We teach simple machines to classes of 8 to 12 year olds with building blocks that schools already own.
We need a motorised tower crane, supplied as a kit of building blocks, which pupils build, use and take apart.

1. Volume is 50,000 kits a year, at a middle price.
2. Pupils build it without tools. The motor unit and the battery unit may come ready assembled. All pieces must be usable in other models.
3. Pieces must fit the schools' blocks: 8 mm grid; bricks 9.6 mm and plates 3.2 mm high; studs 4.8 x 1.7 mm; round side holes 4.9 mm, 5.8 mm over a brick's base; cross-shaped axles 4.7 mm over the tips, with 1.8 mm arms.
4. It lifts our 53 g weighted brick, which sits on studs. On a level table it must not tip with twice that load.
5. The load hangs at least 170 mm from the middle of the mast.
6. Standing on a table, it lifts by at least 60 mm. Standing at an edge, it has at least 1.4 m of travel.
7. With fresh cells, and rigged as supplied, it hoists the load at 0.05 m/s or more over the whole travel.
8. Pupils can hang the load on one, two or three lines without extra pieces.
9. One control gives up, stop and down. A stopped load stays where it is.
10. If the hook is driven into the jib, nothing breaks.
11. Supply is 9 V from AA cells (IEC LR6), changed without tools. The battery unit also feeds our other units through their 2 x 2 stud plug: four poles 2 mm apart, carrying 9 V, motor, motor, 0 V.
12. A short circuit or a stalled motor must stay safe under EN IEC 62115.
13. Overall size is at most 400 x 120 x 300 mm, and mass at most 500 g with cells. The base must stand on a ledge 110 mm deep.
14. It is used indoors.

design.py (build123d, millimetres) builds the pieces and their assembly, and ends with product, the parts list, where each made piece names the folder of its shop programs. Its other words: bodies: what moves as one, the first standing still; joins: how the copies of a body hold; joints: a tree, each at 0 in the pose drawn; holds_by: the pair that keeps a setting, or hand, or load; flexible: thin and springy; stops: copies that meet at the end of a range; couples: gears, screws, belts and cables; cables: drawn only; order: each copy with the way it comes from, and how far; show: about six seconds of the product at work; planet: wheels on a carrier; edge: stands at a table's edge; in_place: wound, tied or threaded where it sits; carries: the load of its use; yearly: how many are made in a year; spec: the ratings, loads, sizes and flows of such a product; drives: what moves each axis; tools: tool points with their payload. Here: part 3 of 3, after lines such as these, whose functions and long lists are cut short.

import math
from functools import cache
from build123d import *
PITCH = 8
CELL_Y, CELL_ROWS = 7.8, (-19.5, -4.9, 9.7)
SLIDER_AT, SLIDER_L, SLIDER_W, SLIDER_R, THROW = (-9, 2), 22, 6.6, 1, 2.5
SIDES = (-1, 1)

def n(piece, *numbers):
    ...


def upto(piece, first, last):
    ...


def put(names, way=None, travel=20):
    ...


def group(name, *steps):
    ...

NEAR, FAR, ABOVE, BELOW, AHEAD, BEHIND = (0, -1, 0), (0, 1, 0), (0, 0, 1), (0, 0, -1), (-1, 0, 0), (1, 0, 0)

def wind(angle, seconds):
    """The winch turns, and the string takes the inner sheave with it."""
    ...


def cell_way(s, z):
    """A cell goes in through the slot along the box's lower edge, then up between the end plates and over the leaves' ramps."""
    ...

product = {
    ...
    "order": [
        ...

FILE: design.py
        group("jib", put("Tip beam-1"), put([*n("Axle 4", 5, 6), "Friction pin-17"], FAR), put("Beam 7-1", FAR, 30), put("Beam 7-2", FAR),
              put("Half bush-2", FAR, 30), put("Cross block-1", FAR, 30), put("Half bush-3", FAR), put("@inner sheave", FAR), put("@outer sheave", FAR),
              put(n("Friction pin", 15, 16, 18), FAR), put("Tip beam-2", FAR), put(n("Friction pin", 13, 14), NEAR), put("Brick 1x12-3", NEAR),
              put(n("Bush pin", 9, 10), FAR, 30), put(n("Axle 2", 9, 10), FAR), put(n("Bush pin", 11, 12), FAR), put("Brick 1x12-4", FAR),
              put("Friction pin-19", NEAR), put("Friction pin-20", FAR), put("Brick 1x16-1", NEAR), put("Brick 1x16-2", FAR),
              put(n("Plate 1x2", 1, 2), BELOW), put(n("Plate 1x2", 3, 4), BELOW), put(n("Cross-hole brick", 1, 2), BELOW)),
        put("@jib", ABOVE, 40), put(n("Bush pin", 5, 6), NEAR), put(n("Bush pin", 7, 8), FAR),
        # winch
        group("winch axle", put("Axle 8-1"), put("Pulley-1", NEAR)),
        put("Reel-1", ABOVE, 30), put(n("Bush", 1, 2), ABOVE), put("@winch axle", NEAR, 65), {"put": ["String winding-1"], "in_place": "wound"},
        # battery box, built by the maker
        group("board", put("Board-1"), put(["Switch body-1", "Switch lever-1"], ABOVE), put("Outlet pins-1", ABOVE), put("Fuse-1", ABOVE)),
        group("battery box", put("Cell frame-1"), put([*n("Bridge contact", 1, 2), "Link contact-1"], AHEAD),
              put(n("Bridge contact", 3, 4) + n("Terminal contact", 1, 2), BEHIND),
              put("@board", ABOVE), put("Slider-1", ABOVE), put("Box shell-1", ABOVE, 70), put("Screw-1", AHEAD), put("Screw-2", BEHIND),
              *[{"put": [f"Cell-{3 * i + row + 1}"], "path": cell_way(s, CELL_ROWS[row])} for i, s in enumerate(SIDES) for row in (2, 1, 0)],
              *[{"put": [f"Battery cover-{i + 1}"], "path": [[0, 0, -2.4], [0, 20 * s, 0]]} for i, s in enumerate(SIDES)]),
        {"put": ["@battery box"], "path": [[0, 0, -55], [30, 0, 0]]}, put(n("Half bush", 4, 5), BELOW), put(n("Half bush", 6, 7), ABOVE), put(n("Axle 6", 1, 2), NEAR, 50),
        # gearmotor and plug, built by the maker
        group("gearmotor", put(["Motor can-1", "Motor shaft-1"]), put("Capacitor-1", FAR), put("Thermistor-1", ABOVE), put("Strain relief-1", FAR),
              put("Pinion-1", NEAR), put("Ring gear-1", NEAR), put("Motor housing-1", FAR, 50),
              put(upto("Planet", 1, 3), NEAR), put("Sun carrier-1", NEAR), put(upto("Planet", 4, 6), NEAR), put("Output carrier-1", NEAR),
              put("Motor nose-1", NEAR, 30)),
        group("plug", put("Plug-1"), put(upto("Plug contact", 1, 4), BELOW), put("Lead clamp-1", BELOW)),
        put(n("Roof brick", 1, 3), ABOVE), put(n("Roof brick", 2, 4), ABOVE), put("Plate 2x6-3", ABOVE), put("Plate 2x6-4", ABOVE), put("@gearmotor", ABOVE),
        put("Axle 2-11", NEAR), put("Half bush-1", NEAR), put("@plug", ABOVE),
        {"put": ["Belt-1"], "in_place": "threaded"},  # stretched over the two wheels
        # block and platform
        group("block sheave", put("Sheave-3"), put("Axle 4-7", NEAR, 30)),
        group("block", put("Brick 1x6-3"), put("@block sheave", FAR), put("Brick 1x6-4", FAR), put(n("Plate 1x4", 1, 2), BEHIND), put(n("Brick 1x2", 1, 2), AHEAD),
              put(n("Tile 1x4", 1, 2), AHEAD), put("Bush pin-13", ABOVE), put("Axle pin-9", BELOW), put("Axle sleeve-5", BELOW), put("Axle 2-12", BELOW),
              put("Crank-1", BELOW)),
        put("@block", AHEAD, 40), {"put": ["Knot-1"], "in_place": "tied"},
        group("hanger", put("Axle sleeve-6"), put("Axle 2-13", NEAR), put("Axle 2-14", FAR)),
        group("platform", put("Bent beam-1"), put(["Axle 5-1", "Friction pin-21"], FAR), put("Angle beam-1", FAR, 30), put("Angle beam-2", FAR, 30),
              put("Friction pin-22", FAR), put("@hanger", FAR), put("Bent beam-2", FAR), put(["Axle 4-8", "Friction pin-23"], NEAR, 30), put("Friction pin-24", FAR),
              put("Brick 1x4-1", NEAR), put("Brick 1x4-2", FAR), put("Plate 2x6-5", ABOVE, 8), put("Plate 2x6-6", ABOVE, 8)),
        {"put": ["@platform"], "path": [[0, 0, 8.2], [-40, 0, 0]]},
    ],
    "show": [{"move": {"switch": -THROW}, "seconds": 0.4}, wind(-240, 0.5), {"move": {"switch": THROW}, "seconds": 0.6}, wind(900, 2),
             {"move": {"switch": -THROW}, "seconds": 0.6}, wind(0, 1.6), {"move": {"switch": 0}, "seconds": 0.4}],
    # Empty, it stands on a slope of 11 degrees; with the weighted brick on 7. On the level it tips at 125 g, before the belt slips.
    "carries": [{"on": n("Plate 2x6", 5, 6), "newtons": 0.52}],  # the kit's weighted brick
    "edge": [-1, 0, 10 * PITCH],
    "spec": {"size": [345, 80, 265], "grams": 405, "volts": 9, "watts": 2.7,
             "work": [{"drive": "winch", "by": "motor", "out": "hoist", "newtons": 0.52, "rated": 20}]},
}
